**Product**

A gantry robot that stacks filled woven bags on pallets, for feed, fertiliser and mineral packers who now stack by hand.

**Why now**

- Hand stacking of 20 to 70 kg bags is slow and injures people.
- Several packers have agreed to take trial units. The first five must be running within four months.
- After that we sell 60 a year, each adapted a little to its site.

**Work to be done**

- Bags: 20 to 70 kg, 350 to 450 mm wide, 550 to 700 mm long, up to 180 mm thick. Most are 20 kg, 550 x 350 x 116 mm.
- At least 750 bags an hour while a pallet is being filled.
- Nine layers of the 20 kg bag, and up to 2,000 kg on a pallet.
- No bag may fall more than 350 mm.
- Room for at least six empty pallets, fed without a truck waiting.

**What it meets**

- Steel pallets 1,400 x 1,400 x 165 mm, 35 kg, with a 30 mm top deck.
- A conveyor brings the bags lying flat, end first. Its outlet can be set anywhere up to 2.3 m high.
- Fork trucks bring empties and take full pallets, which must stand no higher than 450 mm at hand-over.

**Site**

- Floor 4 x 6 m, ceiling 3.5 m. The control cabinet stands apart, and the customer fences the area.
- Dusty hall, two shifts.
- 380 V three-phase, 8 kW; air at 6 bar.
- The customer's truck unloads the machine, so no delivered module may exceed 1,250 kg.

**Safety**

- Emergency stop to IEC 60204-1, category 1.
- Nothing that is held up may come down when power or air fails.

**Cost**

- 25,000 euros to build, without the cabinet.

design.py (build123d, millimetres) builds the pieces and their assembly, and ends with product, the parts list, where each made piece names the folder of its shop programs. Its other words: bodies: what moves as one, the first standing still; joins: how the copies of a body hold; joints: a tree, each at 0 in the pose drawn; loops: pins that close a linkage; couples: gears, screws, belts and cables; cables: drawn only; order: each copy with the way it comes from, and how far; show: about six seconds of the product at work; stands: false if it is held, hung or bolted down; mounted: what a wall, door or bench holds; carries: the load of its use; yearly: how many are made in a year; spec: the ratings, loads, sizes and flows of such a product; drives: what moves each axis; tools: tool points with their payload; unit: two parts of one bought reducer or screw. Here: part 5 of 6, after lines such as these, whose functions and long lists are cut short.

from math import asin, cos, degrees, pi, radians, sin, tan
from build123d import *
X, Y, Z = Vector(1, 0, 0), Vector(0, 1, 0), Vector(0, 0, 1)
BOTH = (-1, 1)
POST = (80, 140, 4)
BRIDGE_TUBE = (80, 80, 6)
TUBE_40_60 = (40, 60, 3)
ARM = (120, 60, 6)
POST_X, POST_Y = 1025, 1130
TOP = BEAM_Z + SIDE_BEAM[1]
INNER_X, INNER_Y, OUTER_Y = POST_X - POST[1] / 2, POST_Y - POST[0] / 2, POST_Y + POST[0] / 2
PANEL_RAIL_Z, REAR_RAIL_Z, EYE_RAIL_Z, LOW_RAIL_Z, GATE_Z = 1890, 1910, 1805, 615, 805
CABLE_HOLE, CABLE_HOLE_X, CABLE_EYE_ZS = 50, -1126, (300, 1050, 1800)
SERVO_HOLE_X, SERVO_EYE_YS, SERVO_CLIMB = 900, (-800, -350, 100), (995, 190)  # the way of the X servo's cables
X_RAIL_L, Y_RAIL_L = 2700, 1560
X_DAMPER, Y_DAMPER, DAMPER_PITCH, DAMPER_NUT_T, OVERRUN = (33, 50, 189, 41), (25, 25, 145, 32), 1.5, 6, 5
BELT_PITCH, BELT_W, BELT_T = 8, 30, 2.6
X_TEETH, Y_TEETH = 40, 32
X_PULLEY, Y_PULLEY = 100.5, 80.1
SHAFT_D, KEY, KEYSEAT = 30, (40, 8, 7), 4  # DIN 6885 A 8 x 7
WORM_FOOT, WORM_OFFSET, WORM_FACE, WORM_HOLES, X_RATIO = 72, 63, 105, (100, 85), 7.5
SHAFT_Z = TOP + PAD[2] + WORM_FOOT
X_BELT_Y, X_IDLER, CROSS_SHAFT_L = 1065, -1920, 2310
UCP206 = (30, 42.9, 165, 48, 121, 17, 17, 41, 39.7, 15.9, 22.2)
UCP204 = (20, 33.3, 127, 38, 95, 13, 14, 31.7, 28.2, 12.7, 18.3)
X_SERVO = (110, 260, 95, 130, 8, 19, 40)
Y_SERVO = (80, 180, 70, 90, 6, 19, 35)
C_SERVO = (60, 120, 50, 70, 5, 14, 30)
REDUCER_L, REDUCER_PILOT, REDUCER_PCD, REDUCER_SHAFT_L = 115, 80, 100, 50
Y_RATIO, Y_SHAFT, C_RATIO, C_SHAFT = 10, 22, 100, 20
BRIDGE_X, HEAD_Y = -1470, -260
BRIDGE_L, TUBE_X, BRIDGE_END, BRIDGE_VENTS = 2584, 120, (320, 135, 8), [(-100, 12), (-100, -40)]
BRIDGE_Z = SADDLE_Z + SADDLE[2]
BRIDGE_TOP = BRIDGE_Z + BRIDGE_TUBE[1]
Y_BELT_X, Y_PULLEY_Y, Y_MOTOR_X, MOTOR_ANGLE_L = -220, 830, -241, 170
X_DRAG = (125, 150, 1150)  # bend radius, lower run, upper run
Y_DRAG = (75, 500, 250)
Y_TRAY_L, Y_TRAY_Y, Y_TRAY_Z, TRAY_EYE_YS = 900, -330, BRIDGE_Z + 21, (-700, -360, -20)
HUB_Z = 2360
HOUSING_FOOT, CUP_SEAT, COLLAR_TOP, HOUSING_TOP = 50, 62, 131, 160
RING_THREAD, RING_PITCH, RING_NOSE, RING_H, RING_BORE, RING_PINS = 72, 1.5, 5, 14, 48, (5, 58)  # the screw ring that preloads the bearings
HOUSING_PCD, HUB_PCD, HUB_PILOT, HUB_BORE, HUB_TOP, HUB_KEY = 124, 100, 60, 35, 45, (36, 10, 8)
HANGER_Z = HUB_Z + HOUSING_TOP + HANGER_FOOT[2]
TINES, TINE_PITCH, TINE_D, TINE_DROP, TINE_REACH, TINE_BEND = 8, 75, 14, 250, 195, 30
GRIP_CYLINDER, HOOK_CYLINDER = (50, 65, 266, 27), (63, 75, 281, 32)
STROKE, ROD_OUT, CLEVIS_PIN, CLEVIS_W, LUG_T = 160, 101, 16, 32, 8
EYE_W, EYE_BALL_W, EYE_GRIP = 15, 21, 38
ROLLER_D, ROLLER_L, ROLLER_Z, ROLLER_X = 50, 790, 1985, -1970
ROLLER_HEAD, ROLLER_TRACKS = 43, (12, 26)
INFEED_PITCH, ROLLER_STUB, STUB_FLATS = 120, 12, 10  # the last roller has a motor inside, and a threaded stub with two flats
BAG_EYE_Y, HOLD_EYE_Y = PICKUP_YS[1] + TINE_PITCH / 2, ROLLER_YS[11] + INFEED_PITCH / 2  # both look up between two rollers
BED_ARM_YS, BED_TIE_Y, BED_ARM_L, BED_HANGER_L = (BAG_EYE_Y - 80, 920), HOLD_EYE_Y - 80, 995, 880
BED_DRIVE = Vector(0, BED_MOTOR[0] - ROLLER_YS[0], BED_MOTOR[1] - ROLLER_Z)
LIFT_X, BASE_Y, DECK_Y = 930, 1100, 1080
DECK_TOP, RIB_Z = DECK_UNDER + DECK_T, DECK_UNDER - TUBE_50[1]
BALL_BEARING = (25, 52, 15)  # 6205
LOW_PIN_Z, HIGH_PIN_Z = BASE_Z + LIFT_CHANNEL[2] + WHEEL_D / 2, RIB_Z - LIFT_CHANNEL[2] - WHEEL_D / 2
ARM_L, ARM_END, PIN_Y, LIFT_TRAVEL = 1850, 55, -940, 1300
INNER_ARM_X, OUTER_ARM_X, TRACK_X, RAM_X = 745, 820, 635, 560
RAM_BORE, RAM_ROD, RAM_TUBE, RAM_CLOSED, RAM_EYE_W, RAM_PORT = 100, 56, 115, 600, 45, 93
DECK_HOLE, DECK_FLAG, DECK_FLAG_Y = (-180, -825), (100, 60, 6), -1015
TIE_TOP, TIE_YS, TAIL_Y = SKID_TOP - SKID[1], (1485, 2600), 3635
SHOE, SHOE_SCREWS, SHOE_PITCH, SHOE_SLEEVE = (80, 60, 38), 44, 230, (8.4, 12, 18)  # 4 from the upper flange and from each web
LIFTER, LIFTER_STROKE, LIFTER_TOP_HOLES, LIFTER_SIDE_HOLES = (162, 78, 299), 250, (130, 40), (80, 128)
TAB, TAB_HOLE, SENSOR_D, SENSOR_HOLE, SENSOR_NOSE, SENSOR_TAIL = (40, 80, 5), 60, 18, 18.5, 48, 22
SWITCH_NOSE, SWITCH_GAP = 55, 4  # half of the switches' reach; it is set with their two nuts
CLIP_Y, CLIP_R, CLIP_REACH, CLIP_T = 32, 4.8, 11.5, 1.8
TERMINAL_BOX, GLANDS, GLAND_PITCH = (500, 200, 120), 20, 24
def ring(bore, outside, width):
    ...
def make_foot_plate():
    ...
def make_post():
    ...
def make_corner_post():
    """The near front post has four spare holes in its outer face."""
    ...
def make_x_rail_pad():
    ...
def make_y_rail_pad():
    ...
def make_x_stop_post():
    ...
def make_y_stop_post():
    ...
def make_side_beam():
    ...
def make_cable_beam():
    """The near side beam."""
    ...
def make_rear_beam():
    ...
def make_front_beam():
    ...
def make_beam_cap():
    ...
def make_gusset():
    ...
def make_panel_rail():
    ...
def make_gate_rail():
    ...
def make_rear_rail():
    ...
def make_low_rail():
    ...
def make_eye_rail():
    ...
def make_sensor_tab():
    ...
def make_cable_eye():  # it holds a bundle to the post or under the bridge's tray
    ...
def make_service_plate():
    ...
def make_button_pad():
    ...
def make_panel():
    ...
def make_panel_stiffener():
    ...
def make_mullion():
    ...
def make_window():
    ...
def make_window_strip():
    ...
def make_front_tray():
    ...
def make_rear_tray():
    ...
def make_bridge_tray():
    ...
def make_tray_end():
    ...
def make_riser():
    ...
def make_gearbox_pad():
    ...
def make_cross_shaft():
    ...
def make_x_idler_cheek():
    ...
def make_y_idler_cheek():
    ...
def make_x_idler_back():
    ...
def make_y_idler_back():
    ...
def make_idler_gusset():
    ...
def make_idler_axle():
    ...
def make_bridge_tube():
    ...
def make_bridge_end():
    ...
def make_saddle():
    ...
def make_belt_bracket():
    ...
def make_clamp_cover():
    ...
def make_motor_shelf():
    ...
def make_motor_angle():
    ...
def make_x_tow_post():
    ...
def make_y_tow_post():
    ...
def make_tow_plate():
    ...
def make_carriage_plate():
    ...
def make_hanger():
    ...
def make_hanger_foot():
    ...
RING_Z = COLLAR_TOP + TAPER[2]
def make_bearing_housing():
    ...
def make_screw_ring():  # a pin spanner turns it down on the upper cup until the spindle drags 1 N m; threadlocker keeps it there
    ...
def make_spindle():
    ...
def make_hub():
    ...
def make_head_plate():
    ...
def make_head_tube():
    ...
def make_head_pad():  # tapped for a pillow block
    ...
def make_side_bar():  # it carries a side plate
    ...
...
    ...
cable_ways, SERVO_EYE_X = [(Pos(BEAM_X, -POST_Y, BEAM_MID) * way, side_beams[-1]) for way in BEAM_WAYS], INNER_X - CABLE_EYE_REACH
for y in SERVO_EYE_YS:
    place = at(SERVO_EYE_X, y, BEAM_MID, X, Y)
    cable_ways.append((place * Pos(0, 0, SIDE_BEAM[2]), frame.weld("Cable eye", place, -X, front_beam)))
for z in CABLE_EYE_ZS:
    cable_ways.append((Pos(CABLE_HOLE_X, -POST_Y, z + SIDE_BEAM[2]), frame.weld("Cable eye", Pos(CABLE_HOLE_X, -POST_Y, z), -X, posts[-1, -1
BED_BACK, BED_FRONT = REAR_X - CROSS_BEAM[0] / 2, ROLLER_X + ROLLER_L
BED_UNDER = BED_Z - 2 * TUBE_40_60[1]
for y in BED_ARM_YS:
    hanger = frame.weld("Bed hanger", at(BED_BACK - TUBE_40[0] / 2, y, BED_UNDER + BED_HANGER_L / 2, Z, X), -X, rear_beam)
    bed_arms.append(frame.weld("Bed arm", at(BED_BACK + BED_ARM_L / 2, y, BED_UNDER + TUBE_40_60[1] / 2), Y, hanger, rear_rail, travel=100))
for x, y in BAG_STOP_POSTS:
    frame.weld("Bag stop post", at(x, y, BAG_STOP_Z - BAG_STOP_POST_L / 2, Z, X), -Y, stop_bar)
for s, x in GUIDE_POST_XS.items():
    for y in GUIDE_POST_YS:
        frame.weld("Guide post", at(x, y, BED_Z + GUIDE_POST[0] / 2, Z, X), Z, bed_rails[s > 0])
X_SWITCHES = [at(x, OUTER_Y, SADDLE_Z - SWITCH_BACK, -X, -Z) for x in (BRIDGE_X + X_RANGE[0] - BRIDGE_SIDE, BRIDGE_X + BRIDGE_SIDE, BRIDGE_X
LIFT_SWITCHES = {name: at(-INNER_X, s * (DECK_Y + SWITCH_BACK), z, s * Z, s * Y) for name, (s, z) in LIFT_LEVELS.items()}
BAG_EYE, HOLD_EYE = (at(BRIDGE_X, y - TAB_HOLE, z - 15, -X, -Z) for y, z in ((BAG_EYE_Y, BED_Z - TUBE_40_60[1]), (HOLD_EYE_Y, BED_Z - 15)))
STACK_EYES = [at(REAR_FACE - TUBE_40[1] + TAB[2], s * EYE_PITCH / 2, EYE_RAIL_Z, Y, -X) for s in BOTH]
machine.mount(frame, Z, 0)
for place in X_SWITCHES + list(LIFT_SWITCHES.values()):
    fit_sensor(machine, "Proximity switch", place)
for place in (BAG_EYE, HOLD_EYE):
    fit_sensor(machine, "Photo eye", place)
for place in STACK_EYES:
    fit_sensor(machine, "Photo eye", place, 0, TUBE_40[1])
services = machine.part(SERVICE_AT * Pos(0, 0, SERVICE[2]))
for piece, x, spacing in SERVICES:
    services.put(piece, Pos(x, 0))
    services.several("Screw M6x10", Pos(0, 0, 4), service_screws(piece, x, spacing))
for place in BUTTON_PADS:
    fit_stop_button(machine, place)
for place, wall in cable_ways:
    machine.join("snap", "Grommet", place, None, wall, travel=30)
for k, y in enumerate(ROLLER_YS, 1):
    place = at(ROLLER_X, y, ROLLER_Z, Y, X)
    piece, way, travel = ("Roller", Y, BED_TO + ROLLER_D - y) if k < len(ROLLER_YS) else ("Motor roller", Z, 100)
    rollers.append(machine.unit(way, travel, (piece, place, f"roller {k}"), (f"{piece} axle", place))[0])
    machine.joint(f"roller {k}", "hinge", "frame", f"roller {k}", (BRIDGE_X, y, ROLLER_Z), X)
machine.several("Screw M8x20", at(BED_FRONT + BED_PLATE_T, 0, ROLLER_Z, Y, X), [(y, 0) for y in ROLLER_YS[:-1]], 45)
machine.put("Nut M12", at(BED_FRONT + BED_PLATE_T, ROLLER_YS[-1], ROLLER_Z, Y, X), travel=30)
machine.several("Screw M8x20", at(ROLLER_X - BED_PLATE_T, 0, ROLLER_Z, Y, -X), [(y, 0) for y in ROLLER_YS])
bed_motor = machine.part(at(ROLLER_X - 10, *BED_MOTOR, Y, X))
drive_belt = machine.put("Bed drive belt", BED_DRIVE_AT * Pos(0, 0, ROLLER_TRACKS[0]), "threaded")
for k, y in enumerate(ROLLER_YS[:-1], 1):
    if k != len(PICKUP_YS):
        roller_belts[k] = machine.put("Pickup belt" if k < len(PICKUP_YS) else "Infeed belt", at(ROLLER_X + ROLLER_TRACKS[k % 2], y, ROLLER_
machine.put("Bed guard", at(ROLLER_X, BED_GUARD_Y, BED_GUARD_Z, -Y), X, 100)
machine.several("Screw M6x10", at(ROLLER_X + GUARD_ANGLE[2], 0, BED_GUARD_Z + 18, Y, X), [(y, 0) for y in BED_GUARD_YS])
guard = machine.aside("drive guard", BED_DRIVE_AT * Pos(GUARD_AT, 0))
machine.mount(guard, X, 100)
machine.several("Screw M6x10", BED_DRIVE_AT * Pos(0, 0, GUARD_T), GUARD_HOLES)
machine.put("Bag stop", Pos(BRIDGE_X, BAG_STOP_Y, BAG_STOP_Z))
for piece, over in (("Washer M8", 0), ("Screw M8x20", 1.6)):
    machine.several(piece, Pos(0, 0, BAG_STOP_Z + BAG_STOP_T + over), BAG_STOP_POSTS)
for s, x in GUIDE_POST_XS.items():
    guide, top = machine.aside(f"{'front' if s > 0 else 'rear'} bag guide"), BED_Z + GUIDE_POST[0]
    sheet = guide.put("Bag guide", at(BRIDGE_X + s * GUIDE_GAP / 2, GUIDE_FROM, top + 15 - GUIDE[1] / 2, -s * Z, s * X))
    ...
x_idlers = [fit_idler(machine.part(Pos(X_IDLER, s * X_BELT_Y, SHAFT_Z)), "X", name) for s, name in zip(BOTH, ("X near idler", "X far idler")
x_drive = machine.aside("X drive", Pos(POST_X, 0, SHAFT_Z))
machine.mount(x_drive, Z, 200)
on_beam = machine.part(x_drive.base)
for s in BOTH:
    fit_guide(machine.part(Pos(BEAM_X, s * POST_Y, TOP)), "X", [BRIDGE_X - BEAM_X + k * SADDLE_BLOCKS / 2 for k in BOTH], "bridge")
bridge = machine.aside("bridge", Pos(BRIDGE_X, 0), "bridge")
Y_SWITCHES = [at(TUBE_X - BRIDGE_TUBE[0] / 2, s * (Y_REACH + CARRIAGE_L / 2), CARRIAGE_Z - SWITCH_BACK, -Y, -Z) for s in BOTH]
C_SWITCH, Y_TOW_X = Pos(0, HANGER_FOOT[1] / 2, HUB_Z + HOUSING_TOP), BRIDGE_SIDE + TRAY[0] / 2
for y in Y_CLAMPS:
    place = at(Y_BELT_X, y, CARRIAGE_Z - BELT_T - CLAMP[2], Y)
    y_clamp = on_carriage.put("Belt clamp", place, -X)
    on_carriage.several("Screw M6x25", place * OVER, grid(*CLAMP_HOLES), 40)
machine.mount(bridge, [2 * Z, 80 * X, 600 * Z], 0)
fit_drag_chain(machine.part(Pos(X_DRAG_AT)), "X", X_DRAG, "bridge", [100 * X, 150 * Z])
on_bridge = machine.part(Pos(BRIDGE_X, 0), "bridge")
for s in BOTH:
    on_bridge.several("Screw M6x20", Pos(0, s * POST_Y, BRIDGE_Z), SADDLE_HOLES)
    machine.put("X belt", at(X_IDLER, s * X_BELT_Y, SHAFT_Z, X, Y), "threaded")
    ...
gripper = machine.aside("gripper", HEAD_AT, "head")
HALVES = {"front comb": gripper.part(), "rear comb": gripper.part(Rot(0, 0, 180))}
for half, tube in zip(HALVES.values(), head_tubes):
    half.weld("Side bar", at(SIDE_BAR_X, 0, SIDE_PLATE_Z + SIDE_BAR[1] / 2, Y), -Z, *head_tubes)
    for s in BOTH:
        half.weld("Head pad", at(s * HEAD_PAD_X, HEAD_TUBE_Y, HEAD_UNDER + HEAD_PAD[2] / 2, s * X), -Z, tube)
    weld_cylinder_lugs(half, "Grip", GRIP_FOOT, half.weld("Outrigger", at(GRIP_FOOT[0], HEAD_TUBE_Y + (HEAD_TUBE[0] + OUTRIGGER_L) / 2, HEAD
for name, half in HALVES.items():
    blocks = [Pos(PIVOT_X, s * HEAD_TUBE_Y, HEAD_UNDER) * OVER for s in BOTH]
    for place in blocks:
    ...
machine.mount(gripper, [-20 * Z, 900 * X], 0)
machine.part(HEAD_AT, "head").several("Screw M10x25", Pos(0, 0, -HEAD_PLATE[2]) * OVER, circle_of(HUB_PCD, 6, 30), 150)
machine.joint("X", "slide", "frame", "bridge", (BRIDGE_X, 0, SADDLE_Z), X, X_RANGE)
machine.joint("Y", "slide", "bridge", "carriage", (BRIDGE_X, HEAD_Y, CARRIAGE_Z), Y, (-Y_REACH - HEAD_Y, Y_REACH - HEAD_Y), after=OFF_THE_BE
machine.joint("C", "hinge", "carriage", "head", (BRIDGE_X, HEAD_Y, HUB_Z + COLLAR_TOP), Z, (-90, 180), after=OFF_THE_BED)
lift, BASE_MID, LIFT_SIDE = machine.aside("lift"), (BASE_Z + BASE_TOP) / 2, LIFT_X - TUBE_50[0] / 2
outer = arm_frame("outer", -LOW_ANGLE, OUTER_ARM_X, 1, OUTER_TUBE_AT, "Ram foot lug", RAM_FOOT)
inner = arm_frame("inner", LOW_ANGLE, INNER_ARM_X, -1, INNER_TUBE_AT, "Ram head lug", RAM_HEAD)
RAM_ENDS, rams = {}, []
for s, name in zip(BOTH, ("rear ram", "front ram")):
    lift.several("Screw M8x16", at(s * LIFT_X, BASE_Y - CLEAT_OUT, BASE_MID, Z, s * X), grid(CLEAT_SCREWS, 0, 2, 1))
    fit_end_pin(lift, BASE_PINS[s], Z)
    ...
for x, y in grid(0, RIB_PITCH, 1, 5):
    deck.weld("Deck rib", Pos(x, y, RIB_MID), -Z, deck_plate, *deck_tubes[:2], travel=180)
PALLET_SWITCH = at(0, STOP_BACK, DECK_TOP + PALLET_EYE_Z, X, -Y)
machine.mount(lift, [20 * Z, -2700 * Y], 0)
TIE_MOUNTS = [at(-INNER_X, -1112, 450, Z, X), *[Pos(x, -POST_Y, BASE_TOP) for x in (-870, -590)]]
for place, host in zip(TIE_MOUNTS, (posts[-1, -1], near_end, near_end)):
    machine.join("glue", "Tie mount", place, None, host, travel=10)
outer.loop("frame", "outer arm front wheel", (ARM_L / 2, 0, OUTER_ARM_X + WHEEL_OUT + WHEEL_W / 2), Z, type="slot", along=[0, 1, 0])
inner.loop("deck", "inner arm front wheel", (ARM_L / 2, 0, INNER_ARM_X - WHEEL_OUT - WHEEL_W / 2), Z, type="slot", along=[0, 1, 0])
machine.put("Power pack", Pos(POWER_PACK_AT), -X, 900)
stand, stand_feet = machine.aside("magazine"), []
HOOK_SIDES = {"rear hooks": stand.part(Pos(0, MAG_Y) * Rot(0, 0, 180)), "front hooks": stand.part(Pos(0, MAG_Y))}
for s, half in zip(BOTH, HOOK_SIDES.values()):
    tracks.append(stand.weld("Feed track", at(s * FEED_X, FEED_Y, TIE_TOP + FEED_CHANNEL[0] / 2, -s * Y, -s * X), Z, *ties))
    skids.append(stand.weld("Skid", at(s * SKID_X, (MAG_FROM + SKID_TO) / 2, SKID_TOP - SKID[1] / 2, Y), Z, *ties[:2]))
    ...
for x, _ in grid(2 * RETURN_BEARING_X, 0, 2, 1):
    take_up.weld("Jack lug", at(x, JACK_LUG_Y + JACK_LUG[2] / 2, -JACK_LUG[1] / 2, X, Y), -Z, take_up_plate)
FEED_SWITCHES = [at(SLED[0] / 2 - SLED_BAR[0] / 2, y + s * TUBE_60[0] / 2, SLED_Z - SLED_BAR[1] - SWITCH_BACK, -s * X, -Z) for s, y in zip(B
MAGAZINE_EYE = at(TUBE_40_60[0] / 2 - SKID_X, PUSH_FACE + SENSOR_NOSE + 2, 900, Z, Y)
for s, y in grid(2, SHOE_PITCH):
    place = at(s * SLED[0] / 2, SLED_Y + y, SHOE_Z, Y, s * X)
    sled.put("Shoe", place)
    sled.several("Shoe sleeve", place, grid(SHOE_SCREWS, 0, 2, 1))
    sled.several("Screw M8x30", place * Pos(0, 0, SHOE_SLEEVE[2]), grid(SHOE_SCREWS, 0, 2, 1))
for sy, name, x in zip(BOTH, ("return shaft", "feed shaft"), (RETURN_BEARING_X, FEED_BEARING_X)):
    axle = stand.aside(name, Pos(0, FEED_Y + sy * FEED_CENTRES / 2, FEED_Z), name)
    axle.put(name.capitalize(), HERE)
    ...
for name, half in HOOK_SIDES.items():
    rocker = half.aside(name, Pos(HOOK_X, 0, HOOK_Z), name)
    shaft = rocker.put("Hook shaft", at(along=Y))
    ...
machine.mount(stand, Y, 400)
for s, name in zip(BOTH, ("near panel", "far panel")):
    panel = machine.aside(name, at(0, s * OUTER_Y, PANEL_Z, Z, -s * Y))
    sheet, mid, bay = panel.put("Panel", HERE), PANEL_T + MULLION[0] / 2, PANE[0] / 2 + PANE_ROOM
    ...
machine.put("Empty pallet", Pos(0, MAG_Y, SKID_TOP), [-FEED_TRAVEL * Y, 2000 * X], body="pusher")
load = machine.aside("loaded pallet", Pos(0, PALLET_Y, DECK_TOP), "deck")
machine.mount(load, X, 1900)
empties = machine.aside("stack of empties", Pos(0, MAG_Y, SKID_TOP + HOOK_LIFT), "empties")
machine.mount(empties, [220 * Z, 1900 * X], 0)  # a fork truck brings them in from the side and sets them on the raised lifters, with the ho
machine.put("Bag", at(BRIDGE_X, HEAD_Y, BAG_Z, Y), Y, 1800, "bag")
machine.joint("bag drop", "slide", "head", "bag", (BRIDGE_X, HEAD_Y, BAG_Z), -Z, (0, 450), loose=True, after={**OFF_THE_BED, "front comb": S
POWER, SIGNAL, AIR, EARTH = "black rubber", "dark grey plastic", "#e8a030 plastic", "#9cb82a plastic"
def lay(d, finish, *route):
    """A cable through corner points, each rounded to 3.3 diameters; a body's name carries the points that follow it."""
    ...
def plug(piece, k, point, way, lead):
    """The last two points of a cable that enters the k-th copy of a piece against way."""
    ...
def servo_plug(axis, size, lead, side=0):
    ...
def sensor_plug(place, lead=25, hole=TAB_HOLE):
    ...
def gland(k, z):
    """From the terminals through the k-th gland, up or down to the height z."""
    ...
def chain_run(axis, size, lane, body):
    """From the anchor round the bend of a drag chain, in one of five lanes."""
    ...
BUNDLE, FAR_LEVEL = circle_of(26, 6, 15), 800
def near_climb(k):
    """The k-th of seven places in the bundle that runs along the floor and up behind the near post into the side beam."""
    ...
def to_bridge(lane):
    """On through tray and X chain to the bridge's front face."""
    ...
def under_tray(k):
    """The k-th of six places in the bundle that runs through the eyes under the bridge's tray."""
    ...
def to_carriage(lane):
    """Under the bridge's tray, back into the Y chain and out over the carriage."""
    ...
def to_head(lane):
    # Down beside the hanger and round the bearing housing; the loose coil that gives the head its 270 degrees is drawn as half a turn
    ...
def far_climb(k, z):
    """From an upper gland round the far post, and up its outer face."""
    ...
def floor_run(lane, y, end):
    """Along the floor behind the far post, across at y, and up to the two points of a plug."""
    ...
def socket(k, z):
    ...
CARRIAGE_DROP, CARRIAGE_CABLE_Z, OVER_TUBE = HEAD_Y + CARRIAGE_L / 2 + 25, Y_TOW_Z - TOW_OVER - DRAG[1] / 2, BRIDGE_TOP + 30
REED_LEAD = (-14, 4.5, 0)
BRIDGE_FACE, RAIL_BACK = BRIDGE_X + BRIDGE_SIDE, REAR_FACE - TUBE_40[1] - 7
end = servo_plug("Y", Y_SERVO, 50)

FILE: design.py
lay(10, POWER, *gland(0, 40), *to_bridge(0), (BRIDGE_FACE + 17, -830, BRIDGE_Z + 12), *under_tray(5), (BRIDGE_FACE + 17, 850, BRIDGE_Z + 12),
    (BRIDGE_FACE + 17, 950, BRIDGE_Z - 12), (BRIDGE_X - 230, 950, BRIDGE_Z - 12), end[0] + 85 * Y, *end)
end = servo_plug("C", C_SERVO, CARRIAGE_CABLE_Z - HANGER_Z - REDUCER_L - 0.7 * C_SERVO[1] - 30)
lay(10, POWER, *gland(1, 50), *to_bridge(1), *to_carriage(0), (end[0].X, CARRIAGE_DROP, CARRIAGE_CABLE_Z), *end)
lay(10, AIR, *plug("Air unit", 0, (80, -25, 45), -Y, LOW_RAIL_Z - 72)[::-1], (CABLE_HOLE_X, 400, 47), *to_bridge(2), *to_head(1), *plug("Grip valve", 0, (0, 0, 40), Z, 40))
end = socket(4, OVER_TUBE)
lay(9, SIGNAL, *gland(2, 35), *to_bridge(3), (BRIDGE_FACE + 53, -990, BRIDGE_Z + 14), (BRIDGE_FACE + 53, -990, OVER_TUBE), (end[0].X, -990, OVER_TUBE), *end)
c_switch = sensor_plug(Pos(BRIDGE_X, HEAD_Y) * C_SWITCH, 60)
for k, rest in ((2, [*to_head(2), *plug("Grip valve", 0, (-50, 0, 50), Z, 30)]),
                (3, [*to_carriage(3), (BRIDGE_X - 25, CARRIAGE_DROP + 36, CARRIAGE_CABLE_Z), (BRIDGE_X - 25, CARRIAGE_DROP + 36, TOP), *c_switch])):
    start, x, y = socket(k, OVER_TUBE)[::-1], rest[0][0], -900 - 20 * k
    lay(5, SIGNAL, "bridge", *start, (start[1].X, y, OVER_TUBE), (x, y, OVER_TUBE), (x, y, Y_TRAY_Z - 7), *rest)
for k, place in enumerate(Y_SWITCHES):
    start, end, x = socket(k, BRIDGE_TOP - 15)[::-1], sensor_plug(Pos(BRIDGE_X, 0) * place, 34), BRIDGE_X + TUBE_X - BRIDGE_TUBE[0] / 2 - 5
    lay(5, SIGNAL, "bridge", *start, start[1] + 120 * Y, *[(x, -800, BRIDGE_Z + 12), (x, end[0].Y, BRIDGE_Z + 12)] * k, *end)
for k, d, side in ((5, 13, 0), (6, 7, 22)):
    climb, end, (x, y) = near_climb(k), servo_plug("X", X_SERVO, 55 - side, side), SERVO_CLIMB
    z, y = climb[-1][2], y + side
    lay(d, POWER, *gland(k - 2, 27), *climb, (SERVO_HOLE_X, -POST_Y - 15, z), (SERVO_HOLE_X, 80 - INNER_Y, z), (SERVO_EYE_X, SERVO_EYE_YS[0] - 60, z), (SERVO_EYE_X, y, z),
        (SERVO_EYE_X, y, TOP + 10), (x, y, SHAFT_Z), (x, 110 + side, end[0].Z), *end)
for k, side in enumerate(BOTH):
    for n, port in enumerate((16, GRIP_CYLINDER[2] - 16)):
        start, end = plug("Grip valve", 0, (20 - 40 * n, -22 * side, 20), -side * Y, 70 + 15 * n)[::-1], plug("Grip cylinder", k,
            (GRIP_CYLINDER[3] + port, GRIP_CYLINDER[1] / 2 + 18, 0), Y, 35)
        lay(8, AIR, "head", *start, (start[1].X, HEAD_Y - side * 200, HUB_Z + 70), f"{list(HALVES)[k]} barrel", *end)
        start, end = plug("Grip valve", 0, (-56 + 12 * n, -14 * side, 40), -side * Y, 50)[::-1], plug("Reed switch", 2 * k + n, REED_LEAD, -X, 30)
        lay(3, SIGNAL, "head", *start, (start[1].X + 6 * n * side, HEAD_Y - side * 205, HUB_Z + 72), f"{list(HALVES)[k]} barrel", *end)
frame_earth, shelf_out, shelf_in, carriage_earth, lift_earth, stand_earth = (plug("Earth lug", k, (18, 0, 2.9), X, 35) for k in range(6))
start, run, (x, _, z) = gland(12, 760), chain_run("Y", Y_DRAG, 4, "carriage"), shelf_in[0]
lay(5, EARTH, *start, (CABLE_HOLE_X, *start[1][1:]), (CABLE_HOLE_X, -290, 760), (CABLE_HOLE_X, -290, 38), *to_bridge(4), (BRIDGE_FACE + 65, -830, BRIDGE_Z + 12),
    *under_tray(4), (BRIDGE_FACE + 28, 970, z), (x, 970, z), shelf_in[1])
lay(5, EARTH, "bridge", *shelf_out[::-1], (run[0].X, shelf_out[0].Y, z), (run[0].X, 400, z), (run[0].X, 250, run[0].Z), *run,
    *[(p.X, CARRIAGE_DROP + 48, CARRIAGE_CABLE_Z) for p in (run[0], carriage_earth[0])], *carriage_earth)

# Bed, frame and lift
end, y = plug("Bed gearmotor", 0, (0, -97.5, -150), -Y, 60), BED_ARM_YS[0] - TUBE_40_60[0] / 2 - 8
x = -POST_X - POST[1] / 2 - 7
lay(9, POWER, *gland(5, 22), (x, -450, 22), (x, -INNER_Y - 5, 22), (x, -INNER_Y - 5, EYE_RAIL_Z), (x, 50 - INNER_Y, EYE_RAIL_Z), (RAIL_BACK, 150 - INNER_Y, EYE_RAIL_Z),
    (RAIL_BACK, y, EYE_RAIL_Z),
    (RAIL_BACK - 150, y, BED_UNDER + 30), (BED_BACK - 50, y, BED_UNDER + 30), (BED_BACK - 50, y, ROLLER_Z), *end)
for k, end in enumerate([[(RAIL_BACK, BED_ARM_YS[0] + 25, EYE_RAIL_Z - 26), (BRIDGE_X + 100, BED_ARM_YS[0] + 25, BED_UNDER - 5), *sensor_plug(BAG_EYE)],
                         *[[p[0] + 45 * Y, *p] for p in (sensor_plug(place, 20, 0) for place in STACK_EYES)],
                         [(RAIL_BACK, HOLD_EYE_Y, EYE_RAIL_Z - 33), *sensor_plug(HOLD_EYE, 45)]]):
    z = EYE_RAIL_Z + (-26, -19, 0, -33)[k]
    lay(5, SIGNAL, *far_climb(k, z)[:3], (x - 3, INNER_Y - 8 * k, FAR_LEVEL + 7 * k), (x - 3, INNER_Y - 8 * k, z), (x - 3, INNER_Y - 60, z), (RAIL_BACK, INNER_Y - 160, z),
        (RAIL_BACK, Vector(end[0]).Y + 90, z), *end)
for k, place in enumerate(X_SWITCHES, 4):
    end = sensor_plug(place, 20 * k - 40)
    lay(5, SIGNAL, *far_climb(k, end[0].Z), (end[0].X, OUTER_Y + 5, end[0].Z), *end)
for k, name in enumerate(("up", "down"), 7):
    end = sensor_plug(LIFT_SWITCHES[name], 21)
    lay(5, SIGNAL, *far_climb(k, end[0].Z), *end)
near_button, far_button, magazine_button = (plug("Stop button", k, (22, -34, 15), -Y, 80) for k in (1, 2, 3))
x, y, z = -POST_X - 40, 4 - INNER_Y, (EYE_RAIL_Z + REAR_RAIL_Z) / 2 - 10
lay(6, SIGNAL, *gland(6, 20), (x, y, 20), (x, y, z), (100 - INNER_X, y, z), (200 - INNER_X, y, PANEL_RAIL_Z), (POST_X + 30, y, PANEL_RAIL_Z),
    (POST_X + 30, y, near_button[0].Z), *near_button)
climb = far_climb(9, 0)[:4]
lay(6, SIGNAL, *climb, (-INNER_X, *climb[-1][1:]), (150 - INNER_X, OUTER_Y + 4, GATE_Z), (far_button[0].X, OUTER_Y + 4, GATE_Z), *far_button)
climb, end = far_climb(10, 0)[:3], plug("Motor roller axle", 0, (0, 0, ROLLER_L), Z, 65)
lay(6.5, POWER, *climb, (end[0].X, end[0].Y, climb[-1][2]), *end)
end, (on_post, first, second) = sensor_plug(LIFT_SWITCHES["slow"], 20), ((place * Pos(0, 0, 6)).position for place in TIE_MOUNTS)
start, x = gland(7, 5), second.X + 90
lay(5, POWER, *start, (x, start[1][1], 5), (x, 15 - BASE_Y, 5), (x, 15 - BASE_Y, second.Z), second + 40 * X, (on_post.X, first.Y, first.Z), on_post - 60 * Z, on_post + 50 * Z,
    end[0] - 70 * Z, *end)
end, start, off = sensor_plug(PALLET_SWITCH, 50, 0), gland(8, 5), ARM[1] / 2 + CLIP_R
lay(5, SIGNAL, *start, (45 - INNER_ARM_X, start[1][1], 5), (45 - INNER_ARM_X, PIN_Y + 70, 5), "inner arms",
    *[inner.point(x, y, off - INNER_ARM_X) for x, y in ((70 - ARM_L / 2, CLIP_Y), (-320, CLIP_Y), (-260, 80), (-45, 80), (-45, 115))],
    "outer arms", *[outer.point(x, y, -off - OUTER_ARM_X) for x, y in ((-60, 105), (-60, -CLIP_Y), (70 - ARM_L / 2, -CLIP_Y), (70 - ARM_L / 2, -75))],
    "deck", (-TRACK_X + 100, PIN_Y + 60, HIGH_PIN_Z - 80), (*DECK_HOLE, RIB_Z), (*DECK_HOLE, DECK_TOP + 80), *end)
for k, piece, n, point, high in ((18, "Hook valve", 0, (-50, 14, 40), 148), (17, "Lifter valve", 0, (-50, 14, 40), 156), (16, "Lifter valve", 1, (-50, 14, 40), 164),
                                 (15, "Air unit", 0, (80, 60, 40), 172), (0, "Stop button", 0, (0, 34, 40), 155)):
    end = plug(piece, n, point, Y, high - point[1])
    lay(6, SIGNAL, *gland(k, end[0].Z), *end)
lay(5, EARTH, *gland(19, frame_earth[0].Z + 17), frame_earth[0] + 17 * Z, frame_earth[1])
lay(5, EARTH, *gland(11, lift_earth[0].Z), *lift_earth)
end = plug("Power pack", 0, (155, 110, 470), X, 60)
lay(13, POWER, *gland(9, 25), (end[0].X, 300, 25), (end[0].X, end[0].Y, 25), *end)
end = plug("Power pack", 0, (100, -150, 460), Z, 40)
lay(6, SIGNAL, *gland(10, 5), (end[0].X, 370, 5), (end[0].X, 370, end[0].Z), *end)
for k, (s, name) in enumerate(zip(BOTH, RAM_ENDS)):
    start, y = plug("Power pack", 0, (155, -125 - 50 * k, 345), X, 200)[::-1], 80 - 30 * k
    lay(17, POWER, *start, (start[1].X, y, 22), (s * 150 - 150, y, 12), f"{name} barrel",
        *plug("Ram barrel", k, (RAM_PORT, 0, RAM_BORE / 2 + 32), Z, 150))  # oil hoses, 3/8 inch

# Magazine
hook_ports = [(f"{name} barrel", plug("Hook cylinder", k, (HOOK_CYLINDER[3] + port, HOOK_CYLINDER[1] / 2 + 18, 0), Y, 35 + 15 * n))
              for k, name in enumerate(HOOK_SIDES) for n, port in enumerate((16, HOOK_CYLINDER[2] - 16))]
lifter_ports = [("frame", plug("Stack lifter", k, (-LIFTER[0] / 2 - 18, 0, z), -X, 50 - 15 * n)) for k in (0, 1) for n, z in enumerate(LIFTER_PORTS)]
for k, (valve, n, ports, lane) in enumerate((("Hook valve", 0, hook_ports, 0), ("Lifter valve", 0, lifter_ports[:2], 4), ("Lifter valve", 1, lifter_ports[2:], 6))):
    lay(8, AIR, *plug("Air unit", 0, (100, 14 * k - 14, 72), X, 20)[::-1], *plug(valve, n, (0, 14 * k - 14, 40), Z, 32))
    for port, (body, end) in enumerate(ports):
        run = floor_run(lane + port, 1700 + 12 * (lane + port), end)
        lay(8, AIR, *plug(valve, n, (12 * port - 18, -22, 28), -Y, LOW_RAIL_Z - 29)[::-1], *run[:-2], body, *end)
for k, (s, name) in enumerate(zip(BOTH, HOOK_SIDES)):
    sockets = [plug("Sensor splitter", k + 1, (18 * (n - 2), 0, 36), Z, 60 - 8 * n) for n in range(5)]
    for n in range(2):
        lay(3, SIGNAL, *sockets[n][::-1], f"{name} barrel", *plug("Hook reed switch", 2 * k + n, REED_LEAD, -X, 30))
    for n, start in enumerate(sockets[2:]):
        end = plug("Lifter reed switch", 3 * k + n, REED_LEAD, -X, 14)
        y, z = end[0].Y + 25 + 5 * n, min(end[0].Z, TIE_TOP - 20)
        lay(3, SIGNAL, *start[::-1], (start[0].X, y, start[0].Z), *[(end[0].X, y, z)] * (n == 2), (end[0].X, y, end[0].Z), *end)
trunks = [plug("Sensor splitter", k + 1, (30, -20 * s, 17), -s * Y, 100) for k, s in enumerate(BOTH)]
for k, (d, finish, y, end) in enumerate([(5, SIGNAL, 1650, sensor_plug(FEED_SWITCHES[0])), (5, EARTH, 1800, stand_earth), (8, SIGNAL, 1812, trunks[0]),
                                         (8, SIGNAL, 1824, trunks[1]), (5, SIGNAL, 2690, sensor_plug(MAGAZINE_EYE)), (6, SIGNAL, 2705, magazine_button),
                                         (5, SIGNAL, 2735, [(60, TAIL_Y + 90, 100), *sensor_plug(FEED_SWITCHES[1])]),
                                         (9, POWER, 2750, plug("Feed gearmotor", 0, (-WORM_OFFSET, -120, WORM_FACE + 90), -Y, 50))]):
    lay(d, finish, *gland(GLANDS - 1 - k, 7), *floor_run(8 + k, y, end))


def placed(name, piece):
    return [place * piece for place in PLACES[name]]


if __name__ == "__main__":
    assembly = Compound(children=[
        *placed("Foot plate", make_foot_plate()),  # Foot plate
        *placed("Post", make_post()),  # Post
        *placed("Corner post", make_corner_post()),  # Corner post
        *placed("Front beam", make_front_beam()),  # Front beam
        *placed("Cable beam", make_cable_beam()),  # Cable beam
        *placed("Side beam", make_side_beam()),  # Side beam
        *placed("Rear beam", make_rear_beam()),  # Rear beam
        *placed("X rail pad", make_x_rail_pad()),  # X rail pad
        *placed("X stop post", make_x_stop_post()),  # X stop post
        *placed("Beam cap", make_beam_cap()),  # Beam cap
        *placed("Panel rail", make_panel_rail()),  # Panel rail
        *placed("Gusset", make_gusset()),  # Gusset
        *placed("Riser", make_riser()),  # Riser
        *placed("X idler back", make_x_idler_back()),  # X idler back
        *placed("X idler cheek", make_x_idler_cheek()),  # X idler cheek
        *placed("Rear rail", make_rear_rail()),  # Rear rail
        *placed("Eye rail", make_eye_rail()),  # Eye rail
        *placed("Low rail", make_low_rail()),  # Low rail
        *placed("Gate rail", make_gate_rail()),  # Gate rail
        *placed("Service plate", make_service_plate()),  # Service plate
        *placed("Button pad", make_button_pad()),  # Button pad
        *placed("Cable eye", make_cable_eye()),  # Cable eye
        *placed("Front tray", make_front_tray()),  # Front tray
        *placed("Rear tray", make_rear_tray()),  # Rear tray
        *placed("Tray end", make_tray_end()),  # Tray end
        *placed("Bed hanger", make_bed_hanger()),  # Bed hanger
        *placed("Bed arm", make_bed_arm()),  # Bed arm
        *placed("Bed rail", make_bed_rail()),  # Bed rail
        *placed("Bed plate", make_bed_plate()),  # Bed plate
        *placed("Finger plate", make_finger_plate()),  # Finger plate
        *placed("Bag stop bar", make_bag_stop_bar()),  # Bag stop bar
        *placed("Bed tie", make_bag_stop_bar()),  # Bed tie
        *placed("Bag stop post", make_bag_stop_post()),  # Bag stop post
        *placed("Bed motor plate", make_bed_motor_plate()),  # Bed motor plate
        *placed("Bag stop", make_bag_stop()),  # Bag stop
        *placed("Guide post", make_guide_post()),  # Guide post
        *placed("Long guide arm", make_long_guide_arm()),  # Long guide arm
        *placed("Bag guide", make_bag_guide()),  # Bag guide
        *placed("Short guide arm", make_short_guide_arm()),  # Short guide arm
        *placed("Sensor tab", make_sensor_tab()),  # Sensor tab
        *placed("Proximity switch", sensor(SWITCH_NOSE)),  # Proximity switch
        *placed("Sensor nut", nut(SENSOR_D, 24, 4)),  # Sensor nut
        *placed("Photo eye", sensor(SENSOR_NOSE)),  # Photo eye
        *placed("Stop button", make_stop_button()),  # Stop button
        *placed("Screw M6x10", cap_screw(6, 10)),  # Screw M6x10
        *placed("Terminal box", make_terminal_box()),  # Terminal box
        *placed("Hook valve", make_air_valve()),  # Hook valve
        *placed("Lifter valve", make_air_valve()),  # Lifter valve
        *placed("Air unit", make_air_unit()),  # Air unit
        *placed("Earth lug", make_earth_lug()),  # Earth lug
        *placed("Screw M6x8", cap_screw(6, 8)),  # Screw M6x8
        *placed("Grommet", make_grommet()),  # Grommet
        *placed("Roller", make_roller()),  # Roller
        *placed("Roller axle", make_roller_axle()),  # Roller axle
        *placed("Motor roller", make_roller()),  # Motor roller
        *placed("Motor roller axle", make_motor_roller_axle()),  # Motor roller axle
        *placed("Nut M12", nut(12, 18, 10.8)),  # Nut M12
        *placed("Screw M8x20", cap_screw(8, 20)),  # Screw M8x20
        *placed("Bed gearmotor", make_bed_gearmotor()),  # Bed gearmotor
        *placed("Bed gearmotor shaft", make_bed_motor_shaft()),  # Bed gearmotor shaft
        *placed("Screw M6x20", cap_screw(6, 20)),  # Screw M6x20
        *placed("Bed pulley", make_bed_pulley()),  # Bed pulley
        *placed("Set screw M6x12", set_screw(6, 12)),  # Set screw M6x12
        *placed("Bed drive belt", belt(BED_DRIVE.length, ROLLER_HEAD, 2, 9)),  # Bed drive belt
        *placed("Pickup belt", belt(TINE_PITCH, ROLLER_HEAD, 2, 9)),  # Pickup belt
        *placed("Infeed belt", belt(INFEED_PITCH, ROLLER_HEAD, 2, 9)),  # Infeed belt
        *placed("Bed guard", make_bed_guard()),  # Bed guard
        *placed("Drive guard", make_drive_guard()),  # Drive guard
        *placed("Guard end", make_guard_end()),  # Guard end
        *placed("X rail", profile_rail(X_RAIL_L)),  # X rail
        *placed("X guide block", make_guide_block()),  # X guide block
        *placed("X shock absorber", shock_absorber(X_DAMPER)),  # X shock absorber
        *placed("X absorber nut", nut(X_DAMPER[0], X_DAMPER[3], DAMPER_NUT_T)),  # X absorber nut
        *placed("Screw M6x16", cap_screw(6, 16)),  # Screw M6x16
        *placed("X idler", idler_pulley(X_TEETH, X_PULLEY)),  # X idler
        *placed("X idler core", make_idler_core()),  # X idler core
        *placed("Idler axle", make_idler_axle()),  # Idler axle
        *placed("Nut M8", nut(8, 13, 6.8)),  # Nut M8
        *placed("Bolt M8x90", hex_bolt(8, 90)),  # Bolt M8x90
        *placed("X gearbox", make_x_gearbox()),  # X gearbox
        *placed("X worm", make_worm()),  # X worm
        *placed("X worm wheel", make_worm_wheel()),  # X worm wheel
        *placed("Gearbox pad", make_gearbox_pad()),  # Gearbox pad
        *placed("Screw M8x25", cap_screw(8, 25)),  # Screw M8x25
        *placed("Cross shaft", make_cross_shaft()),  # Cross shaft
        *placed("Key 8x7", parallel_key(*KEY)),  # Key 8x7
        *placed("X pulley", drive_pulley(X_TEETH, X_PULLEY, SHAFT_D, PULLEY_SCREW_Z)),  # X pulley
        *placed("Pillow block 30", pillow_housing(UCP206)),  # Pillow block 30
        *placed("Pillow block 30 ring", pillow_ring(UCP206)),  # Pillow block 30 ring
        *placed("Set screw M6x6", set_screw(6, 6)),  # Set screw M6x6
        *placed("Screw M6x30", cap_screw(6, 30)),  # Screw M6x30
        *placed("Washer M14", ring(15, 28, 2.5)),  # Washer M14
        *placed("Bolt M14x40", hex_bolt(14, 40)),  # Bolt M14x40
        *placed("X servo", servo_stator(X_SERVO)),  # X servo
        *placed("X servo rotor", servo_rotor(X_SERVO)),  # X servo rotor
        *placed("X drag chain", drag_chain(X_DRAG)),  # X drag chain
        *placed("X drag chain lug", make_drag_chain_lug()),  # X drag chain lug
        *placed("Screw M5x16", cap_screw(5, 16)),  # Screw M5x16
        *placed("Saddle", make_saddle()),  # Saddle
        *placed("Bridge tube", make_bridge_tube()),  # Bridge tube
        *placed("Bridge end", make_bridge_end()),  # Bridge end

        *placed("Y rail pad", make_y_rail_pad()),  # Y rail pad
        *placed("Y stop post", make_y_stop_post()),  # Y stop post
        *placed("Bridge sensor tab", make_sensor_tab()),  # Bridge sensor tab
        *placed("Belt bracket", make_belt_bracket()),  # Belt bracket
        *placed("Motor shelf", make_motor_shelf()),  # Motor shelf
        *placed("Y idler back", make_y_idler_back()),  # Y idler back
        *placed("Y idler cheek", make_y_idler_cheek()),  # Y idler cheek
        *placed("Idler gusset", make_idler_gusset()),  # Idler gusset
        *placed("Bridge tray", make_bridge_tray()),  # Bridge tray
        *placed("Bridge cable eye", make_cable_eye()),  # Bridge cable eye
        *placed("X tow post", make_x_tow_post()),  # X tow post
        *placed("X tow plate", make_tow_plate()),  # X tow plate
        *placed("Y rail", profile_rail(Y_RAIL_L)),  # Y rail
        *placed("Y guide block", make_guide_block()),  # Y guide block
        *placed("Y shock absorber", shock_absorber(Y_DAMPER)),  # Y shock absorber
        *placed("Y absorber nut", nut(Y_DAMPER[0], Y_DAMPER[3], DAMPER_NUT_T)),  # Y absorber nut
        *placed("Sensor splitter", make_splitter()),  # Sensor splitter
        *placed("Y idler", idler_pulley(Y_TEETH, Y_PULLEY)),  # Y idler
        *placed("Y idler core", make_idler_core()),  # Y idler core
        *placed("Motor angle", make_motor_angle()),  # Motor angle
        *placed("Y reducer", reducer_case(Y_SERVO)),  # Y reducer
        *placed("Y reducer sun", reducer_sun(Y_SERVO)),  # Y reducer sun
        *placed("Y reducer carrier", reducer_carrier(Y_SHAFT)),  # Y reducer carrier
        *placed("Sunk screw M6x20", sunk_screw(6, 20)),  # Sunk screw M6x20
        *placed("Y pulley", drive_pulley(Y_TEETH, Y_PULLEY, Y_SHAFT, 0)),  # Y pulley
        *placed("Y servo", servo_stator(Y_SERVO)),  # Y servo
        *placed("Y servo rotor", servo_rotor(Y_SERVO)),  # Y servo rotor
        *placed("Y belt", belt(2 * Y_PULLEY_Y, Y_PULLEY, BELT_T, BELT_W)),  # Y belt
        *placed("Y drag chain", drag_chain(Y_DRAG)),  # Y drag chain
        *placed("Y drag chain lug", make_drag_chain_lug()),  # Y drag chain lug
        *placed("Carriage plate", make_carriage_plate()),  # Carriage plate
        *placed("Hanger", make_hanger()),  # Hanger
        *placed("Hanger foot", make_hanger_foot()),  # Hanger foot
        *placed("Head sensor tab", make_sensor_tab()),  # Head sensor tab
        *placed("Y tow post", make_y_tow_post()),  # Y tow post
        *placed("Y tow plate", make_tow_plate()),  # Y tow plate
        *placed("C reducer", reducer_case(C_SERVO)),  # C reducer
        *placed("C reducer sun", reducer_sun(C_SERVO)),  # C reducer sun
        *placed("C reducer carrier", reducer_carrier(C_SHAFT)),  # C reducer carrier
        *placed("C servo", servo_stator(C_SERVO)),  # C servo
        *placed("C servo rotor", servo_rotor(C_SERVO)),  # C servo rotor
        *placed("Screw M5x20", cap_screw(5, 20)),  # Screw M5x20
        *placed("Bearing housing", make_bearing_housing()),  # Bearing housing
        *placed("Lip seal", make_lip_seal()),  # Lip seal
        *placed("Taper bearing cup", make_taper_cup()),  # Taper bearing cup
        *placed("Spindle", make_spindle()),  # Spindle
        *placed("Taper bearing cone", make_taper_cone()),  # Taper bearing cone
        *placed("Screw ring", make_screw_ring()),  # Screw ring
        *placed("Key 10x8", parallel_key(*HUB_KEY)),  # Key 10x8
        *placed("Hub", make_hub()),  # Hub
        *placed("Lock nut", make_lock_nut()),  # Lock nut
        *placed("Belt clamp", make_belt_clamp()),  # Belt clamp
        *placed("Screw M6x25", cap_screw(6, 25)),  # Screw M6x25
        *placed("X belt", belt(POST_X - X_IDLER, X_PULLEY, BELT_T, BELT_W)),  # X belt
        *placed("Clamp cover", make_clamp_cover()),  # Clamp cover
        *placed("Head plate", make_head_plate()),  # Head plate
        *placed("Head tube", make_head_tube()),  # Head tube
        *placed("Side bar", make_side_bar()),  # Side bar
        *placed("Head pad", make_head_pad()),  # Head pad
        *placed("Outrigger", make_outrigger()),  # Outrigger
        *placed("Grip cylinder lug", make_cylinder_lug()),  # Grip cylinder lug
        *placed("Home flag", make_home_flag()),  # Home flag
        *placed("Pillow block 20", pillow_housing(UCP204)),  # Pillow block 20
        *placed("Pillow block 20 ring", pillow_ring(UCP204)),  # Pillow block 20 ring
        *placed("Washer M10", ring(10.5, 20, 2)),  # Washer M10
        *placed("Screw M10x30", cap_screw(10, 30)),  # Screw M10x30
        *placed("Tine bar", make_tine_bar()),  # Tine bar
        *placed("Comb arm", make_comb_arm()),  # Comb arm
        *placed("Comb lever", make_comb_lever()),  # Comb lever
        *placed("Tine", make_tine()),  # Tine
        *placed("Comb shaft", make_comb_shaft()),  # Comb shaft
        *placed("Side plate", make_side_plate()),  # Side plate
        *placed("Washer M8", ring(8.4, 16, 1.6)),  # Washer M8
        *placed("Screw M8x16", cap_screw(8, 16)),  # Screw M8x16
        *placed("Grip cylinder", air_barrel(GRIP_CYLINDER)),  # Grip cylinder
        *placed("Grip cylinder rod", air_rod(GRIP_CYLINDER)),  # Grip cylinder rod
        *placed("Reed switch", make_reed_switch()),  # Reed switch
        *placed("Clevis pin", clevis_pin(CLEVIS_W)),  # Clevis pin
        *placed("Rear eye pin", clevis_pin(EYE_GRIP)),  # Rear eye pin
        *placed("Circlip 16", circlip(16, 2.2)),  # Circlip 16
        *placed("Grip valve", make_air_valve()),  # Grip valve
        *placed("Screw M10x25", cap_screw(10, 25)),  # Screw M10x25
        *placed("Base end", make_base_end()),  # Base end
        *placed("Packer", make_packer()),  # Packer
        *placed("Base lug", make_base_lug()),  # Base lug
        *placed("Pin keeper", make_pin_keeper()),  # Pin keeper
        *placed("Base side", make_base_side()),  # Base side
        *placed("Track sole", make_track_sole()),  # Track sole
        *placed("Service chock", make_service_chock()),  # Service chock
        *placed("Rest post", make_rest_post()),  # Rest post
        *placed("Rest block", make_rest_block()),  # Rest block
        *placed("Base cleat", make_base_cleat()),  # Base cleat
        *placed("Outer cross tube", make_outer_cross_tube()),  # Outer cross tube
        *placed("Ram foot lug", make_ram_foot_lug()),  # Ram foot lug
        *placed("Scissor arm", make_scissor_arm()),  # Scissor arm
        *placed("Arm boss", make_arm_boss()),  # Arm boss
        *placed("Outer centre boss", make_outer_centre_boss()),  # Outer centre boss
        *placed("Inner centre boss", make_inner_centre_boss()),  # Inner centre boss
        *placed("Cable clip", make_cable_clip()),  # Cable clip
        *placed("Screw M5x8", cap_screw(5, 8)),  # Screw M5x8
        *placed("Wheel stub", make_wheel_stub()),  # Wheel stub
        *placed("Arm bush", make_arm_bush()),  # Arm bush
        *placed("Centre bush", make_centre_bush()),  # Centre bush
        *placed("Lift wheel", make_lift_wheel()),  # Lift wheel
        *placed("Wheel bearing outer ring", bearing_ring(34, *BALL_BEARING[1:])),  # Wheel bearing outer ring
        *placed("Wheel bearing inner ring", bearing_ring(BALL_BEARING[0], 33.6, BALL_BEARING[2])),  # Wheel bearing inner ring
        *placed("Circlip 52", circlip(52, -4.7)),  # Circlip 52
        *placed("Circlip 25", circlip(25, 3)),  # Circlip 25
        *placed("Inner cross tube", make_inner_cross_tube()),  # Inner cross tube
        *placed("Ram head lug", make_ram_head_lug()),  # Ram head lug
        *placed("Arm strap", make_arm_strap()),  # Arm strap
        *placed("Arm doubler", make_arm_doubler()),  # Arm doubler
        *placed("Fork washer", make_fork_washer()),  # Fork washer
        *placed("End pin", make_end_pin()),  # End pin
        *placed("Circlip 40", circlip(40, 4.4)),  # Circlip 40
        *placed("Grease nipple", make_grease_nipple()),  # Grease nipple
        *placed("Centre pin", make_centre_pin()),  # Centre pin
        *placed("Centre washer", make_centre_washer()),  # Centre washer
        *placed("Circlip 55", circlip(55, 5.4)),  # Circlip 55
        *placed("Ram barrel", make_ram_barrel()),  # Ram barrel
        *placed("Ram rod", make_ram_rod()),  # Ram rod
        *placed("Ram pin", make_ram_pin()),  # Ram pin
        *placed("Deck plate", make_deck_plate()),  # Deck plate
        *placed("Skirt", make_skirt()),  # Skirt
        *placed("Deck tube", make_deck_tube()),  # Deck tube
        *placed("Deck rib", make_deck_rib()),  # Deck rib
        *placed("Deck lug", make_deck_lug()),  # Deck lug
        *placed("Deck track", make_deck_track()),  # Deck track
        *placed("Skirt cap", make_skirt_cap()),  # Skirt cap
        *placed("Pallet stop", make_pallet_stop()),  # Pallet stop
        *placed("Stop cap", make_stop_cap()),  # Stop cap
        *placed("Stop strut", make_stop_strut()),  # Stop strut
        *placed("Switch upright", make_switch_upright()),  # Switch upright
        *placed("Deck flag", make_deck_flag()),  # Deck flag
        *placed("Tie mount", make_tie_mount()),  # Tie mount
        *placed("Power pack", make_power_pack()),  # Power pack
        *placed("Stand tie", make_stand_tie()),  # Stand tie
        *placed("Tail tie", make_tail_tie()),  # Tail tie
        *placed("Feed track", make_feed_track()),  # Feed track
        *placed("Skid", make_skid()),  # Skid
        *placed("Lifter plate", make_lifter_plate()),  # Lifter plate
        *placed("Short leg", make_short_leg()),  # Short leg
        *placed("Stand foot", make_stand_foot()),  # Stand foot
        *placed("Wing tube", make_wing_tube()),  # Wing tube
        *placed("Wing rail", make_wing_rail()),  # Wing rail
        *placed("Wing cap", make_wing_cap()),  # Wing cap
        *placed("Wing leg", make_wing_leg()),  # Wing leg
        *placed("Back guide", make_back_guide()),  # Back guide
        *placed("Hook post", make_hook_post()),  # Hook post
        *placed("Hook stop", make_hook_stop()),  # Hook stop
        *placed("Side guide", make_side_guide()),  # Side guide
        *placed("Cylinder drop", make_cylinder_drop()),  # Cylinder drop
        *placed("Cylinder stub", make_cylinder_stub()),  # Cylinder stub
        *placed("Hook cylinder lug", make_cylinder_lug()),  # Hook cylinder lug
        *placed("Take-up plate", make_take_up_plate()),  # Take-up plate
        *placed("Jack lug", make_jack_lug()),  # Jack lug
        *placed("Wear strip", make_wear_strip()),  # Wear strip
        *placed("Stack lifter", make_stack_lifter()),  # Stack lifter
        *placed("Stack lifter table", make_stack_lifter_table()),  # Stack lifter table
        *placed("Lifter reed switch", make_reed_switch()),  # Lifter reed switch
        *placed("Lifter bar", make_lifter_bar()),  # Lifter bar
        *placed("Sunk screw M10x30", sunk_screw(10, 30)),  # Sunk screw M10x30
        *placed("Screw M10x20", cap_screw(10, 20)),  # Screw M10x20
        *placed("Sled plate", make_sled_plate()),  # Sled plate
        *placed("Chain dog", make_chain_dog()),  # Chain dog
        *placed("Link plate", make_link_plate()),  # Link plate
        *placed("Screw M4x20", cap_screw(4, 20)),  # Screw M4x20
        *placed("Nut M4", nut(4, 7, 3.2)),  # Nut M4
        *placed("Sled bar", make_sled_bar()),  # Sled bar
        *placed("Push arm", make_push_arm()),  # Push arm
        *placed("Push bar", make_push_bar()),  # Push bar
        *placed("Shoe", make_shoe()),  # Shoe
        *placed("Shoe sleeve", ring(*SHOE_SLEEVE)),  # Shoe sleeve
        *placed("Screw M8x30", cap_screw(8, 30)),  # Screw M8x30
        *placed("Return shaft", make_return_shaft()),  # Return shaft
        *placed("Sprocket", make_sprocket()),  # Sprocket
        *placed("Bolt M14x45", hex_bolt(14, 45)),  # Bolt M14x45
        *placed("Nut M14", nut(14, 21, 12.8)),  # Nut M14
        *placed("Feed shaft", make_feed_shaft()),  # Feed shaft
        *placed("Bolt M8x50", hex_bolt(8, 50)),  # Bolt M8x50
        *placed("Nut M10", nut(10, 16, 8.4)),  # Nut M10
        *placed("Feed gearmotor", make_feed_gearmotor()),  # Feed gearmotor
        *placed("Feed gearmotor wheel", make_worm_wheel()),  # Feed gearmotor wheel
        *placed("Screw M8x35", cap_screw(8, 35)),  # Screw M8x35
        *placed("Feed chain", make_feed_chain()),  # Feed chain
        *placed("Tail guard", make_tail_guard()),  # Tail guard
        *placed("Tail guard end", make_tail_guard_end()),  # Tail guard end
        *placed("Hook shaft", make_hook_shaft()),  # Hook shaft
        *placed("Hook lever", make_hook_lever()),  # Hook lever
        *placed("Hook", make_hook()),  # Hook
        *placed("Hook cylinder", air_barrel(HOOK_CYLINDER)),  # Hook cylinder
        *placed("Hook cylinder rod", air_rod(HOOK_CYLINDER)),  # Hook cylinder rod
        *placed("Hook reed switch", make_reed_switch()),  # Hook reed switch
        *placed("Panel", make_panel()),  # Panel
        *placed("Panel stiffener", make_panel_stiffener()),  # Panel stiffener
        *placed("Mullion", make_mullion()),  # Mullion
        *placed("Window gasket", make_window_gasket()),  # Window gasket
        *placed("Window", make_window()),  # Window
        *placed("Window strip", make_window_strip()),  # Window strip
        *placed("Rivet nut", make_rivet_nut()),  # Rivet nut
        *placed("Washer M6", ring(6.4, 12, 1.6)),  # Washer M6
        *placed("Empty pallet", make_empty_pallet()),  # Empty pallet
        *placed("Pallet", make_pallet()),  # Pallet
        *placed("Bag", make_bag()),  # Bag
    ])

# ---------------------------------------------------------------- pieces

MILD, STRONG, C45, ALLOY = "mild steel S235", "structural steel S355", "steel C45", "alloy steel 42CrMo4"
WHITE, ORANGE, BLUE, GREY, YELLOW, RED = "#f4f4f2 paint", "#f56a1e paint", "#4a72b4 paint", "#66676e paint", "#f2c012 paint", "#d8321e paint"
BLACKENED = "blackened steel"
MADE = {
    (MILD, WHITE): ["Foot plate", "Post", "Front beam", "Cable beam", "Side beam", "Rear beam", "Beam cap", "Panel rail", "Gusset", "Riser", "X idler back",
        "X idler cheek", "Rear rail", "Eye rail", "Low rail", "Gate rail", "Service plate", "Front tray", "Rear tray", "Tray end", "Bed hanger", "Bed arm", "Bed rail",
        "Bed plate", "Finger plate", "Bag stop bar", "Bed motor plate", "Bag stop", "Sensor tab", "X rail pad", "X stop post", "Gearbox pad", "Panel", "Panel stiffener", "Mullion",
        "Window strip", "Stand tie", "Tail tie", "Feed track", "Skid", "Short leg", "Stand foot", "Wing tube", "Wing rail", "Wing cap", "Wing leg", "Hook post",
        "Side guide", "Cylinder drop", "Cylinder stub", "Hook cylinder lug", "Cable eye", "Lifter plate", "Tail guard", "Tail guard end", "Corner post",
        "Button pad", "Bed tie", "Bag stop post", "Hook stop", "Take-up plate", "Jack lug", "Deck flag"],
    (MILD, YELLOW): ["Guide post", "Service chock", "Bed guard", "Drive guard", "Guard end"],
    (MILD, RED): ["Bag guide", "Long guide arm", "Short guide arm"],
    (MILD, ORANGE): ["Saddle", "Bridge tube", "Bridge end", "Bridge sensor tab", "Belt bracket", "Motor shelf", "Y idler back", "Y idler cheek", "Idler gusset",
        "Bridge tray", "Bridge cable eye", "X tow post", "X tow plate", "Y stop post", "Motor angle", "Clamp cover", "Base end", "Base side", "Base cleat", "Rest post",
        "Rest block", "Deck plate", "Skirt", "Skirt cap", "Deck tube", "Deck rib", "Deck track", "Y rail pad", "Pin keeper"],
    (STRONG, ORANGE): ["Base lug", "Deck lug", "Outer cross tube", "Inner cross tube", "Ram foot lug", "Ram head lug", "Scissor arm", "Arm strap", "Arm boss",
        "Wheel stub", "Outer centre boss", "Inner centre boss", "Arm doubler"],
    (MILD, BLUE): ["Carriage plate", "Hanger", "Hanger foot", "Head sensor tab", "Y tow post", "Y tow plate", "Head plate", "Head tube", "Head pad", "Outrigger",
        "Grip cylinder lug", "Home flag", "Tine bar", "Comb arm", "Comb lever", "Side bar"],
    (MILD, GREY): ["Packer", "Track sole", "Lifter bar", "Pallet stop", "Stop cap", "Stop strut", "Switch upright", "Back guide", "Sled plate", "Chain dog", "Sled bar",
        "Push arm", "Push bar"],
    (STRONG, GREY): ["Hook shaft", "Hook lever", "Hook"],
    (C45, BLUE): ["Bearing housing", "Hub"],
    (C45, "#3a3532 paint"): ["Cross shaft"],
    (C45, BLACKENED): ["Idler axle", "Comb shaft", "Feed shaft", "Return shaft", "Lift wheel", "Screw ring"],
    (ALLOY, BLACKENED): ["Spindle", "End pin", "Centre pin", "Ram pin"],
    ("stainless steel 304", "stainless steel"): ["Tine", "Side plate"],
    ("phosphor bronze", "bronze"): ["Arm bush", "Centre bush", "Fork washer", "Centre washer"],
    ("acetal (POM)", "white plastic"): ["Shoe"],
    ("PC", "clear"): ["Window"],
}
SHARED = {"Bridge cable eye": "cable_eye", "Hook cylinder lug": "cylinder_lug", "Grip cylinder lug": "cylinder_lug", "Bed tie": "bag_stop_bar",
    "Bridge sensor tab": "sensor_tab", "Head sensor tab": "sensor_tab", "X tow plate": "tow_plate", "Y tow plate": "tow_plate"}
PIECES = {name: {"folder": SHARED.get(name, name.lower().replace(" ", "_").replace("-", "_")), "material": material, "finish": finish} for (material, finish),
    names in MADE.items() for name in names}
COARSE = {5: 0.8, 6: 1, 8: 1.25, 10: 1.5, 12: 1.75}


def thread(d, start, end, pitch=None, male=False):
    return {"male": male, "d": d, "pitch": pitch or COARSE[d], "from": list(start), "to": list(end)}


def tapped(d, points, z, to):
    return [thread(d, (x, y, z), (x, y, to)) for x, y in points]


def hub_thread(bore, z):
    return [thread(6, (0, bore / 2 + HUB_WALL, z), (0, bore / 2, z))]


def buy(title, *parts, **words):
    """The pieces of one bought unit: name, material, finish, grams and, if it has any, threads."""
    for name, material, finish, grams, *threads in parts:
        PIECES[name] = {"bought": title, "material": material, "finish": finish, "grams": grams, **({"threads": threads[0]} if threads else {}), **words}


for name in PLACES:
    kind, _, size = name.rpartition(" M")
    if standard := {"Screw": "ISO4762", "Sunk screw": "ISO10642", "Bolt": "ISO4017", "Set screw": "ISO4026", "Nut": "ISO4032", "Washer": "ISO7089"}.get(kind):
        PIECES[name] = {"bought": f"{standard} M{size}"}
PIECES["Screw ring"]["threads"] = [thread(RING_THREAD, (0, 0, RING_NOSE), (0, 0, RING_H), RING_PITCH, True)]
PIECES["Bearing housing"]["threads"] = [thread(RING_THREAD, (0, 0, HOUSING_TOP + 5), (0, 0, RING_Z + RING_NOSE), RING_PITCH)]
PIECES["Wheel bearing outer ring"] = PIECES["Wheel bearing inner ring"] = {"bought": "BEARING 6205"}
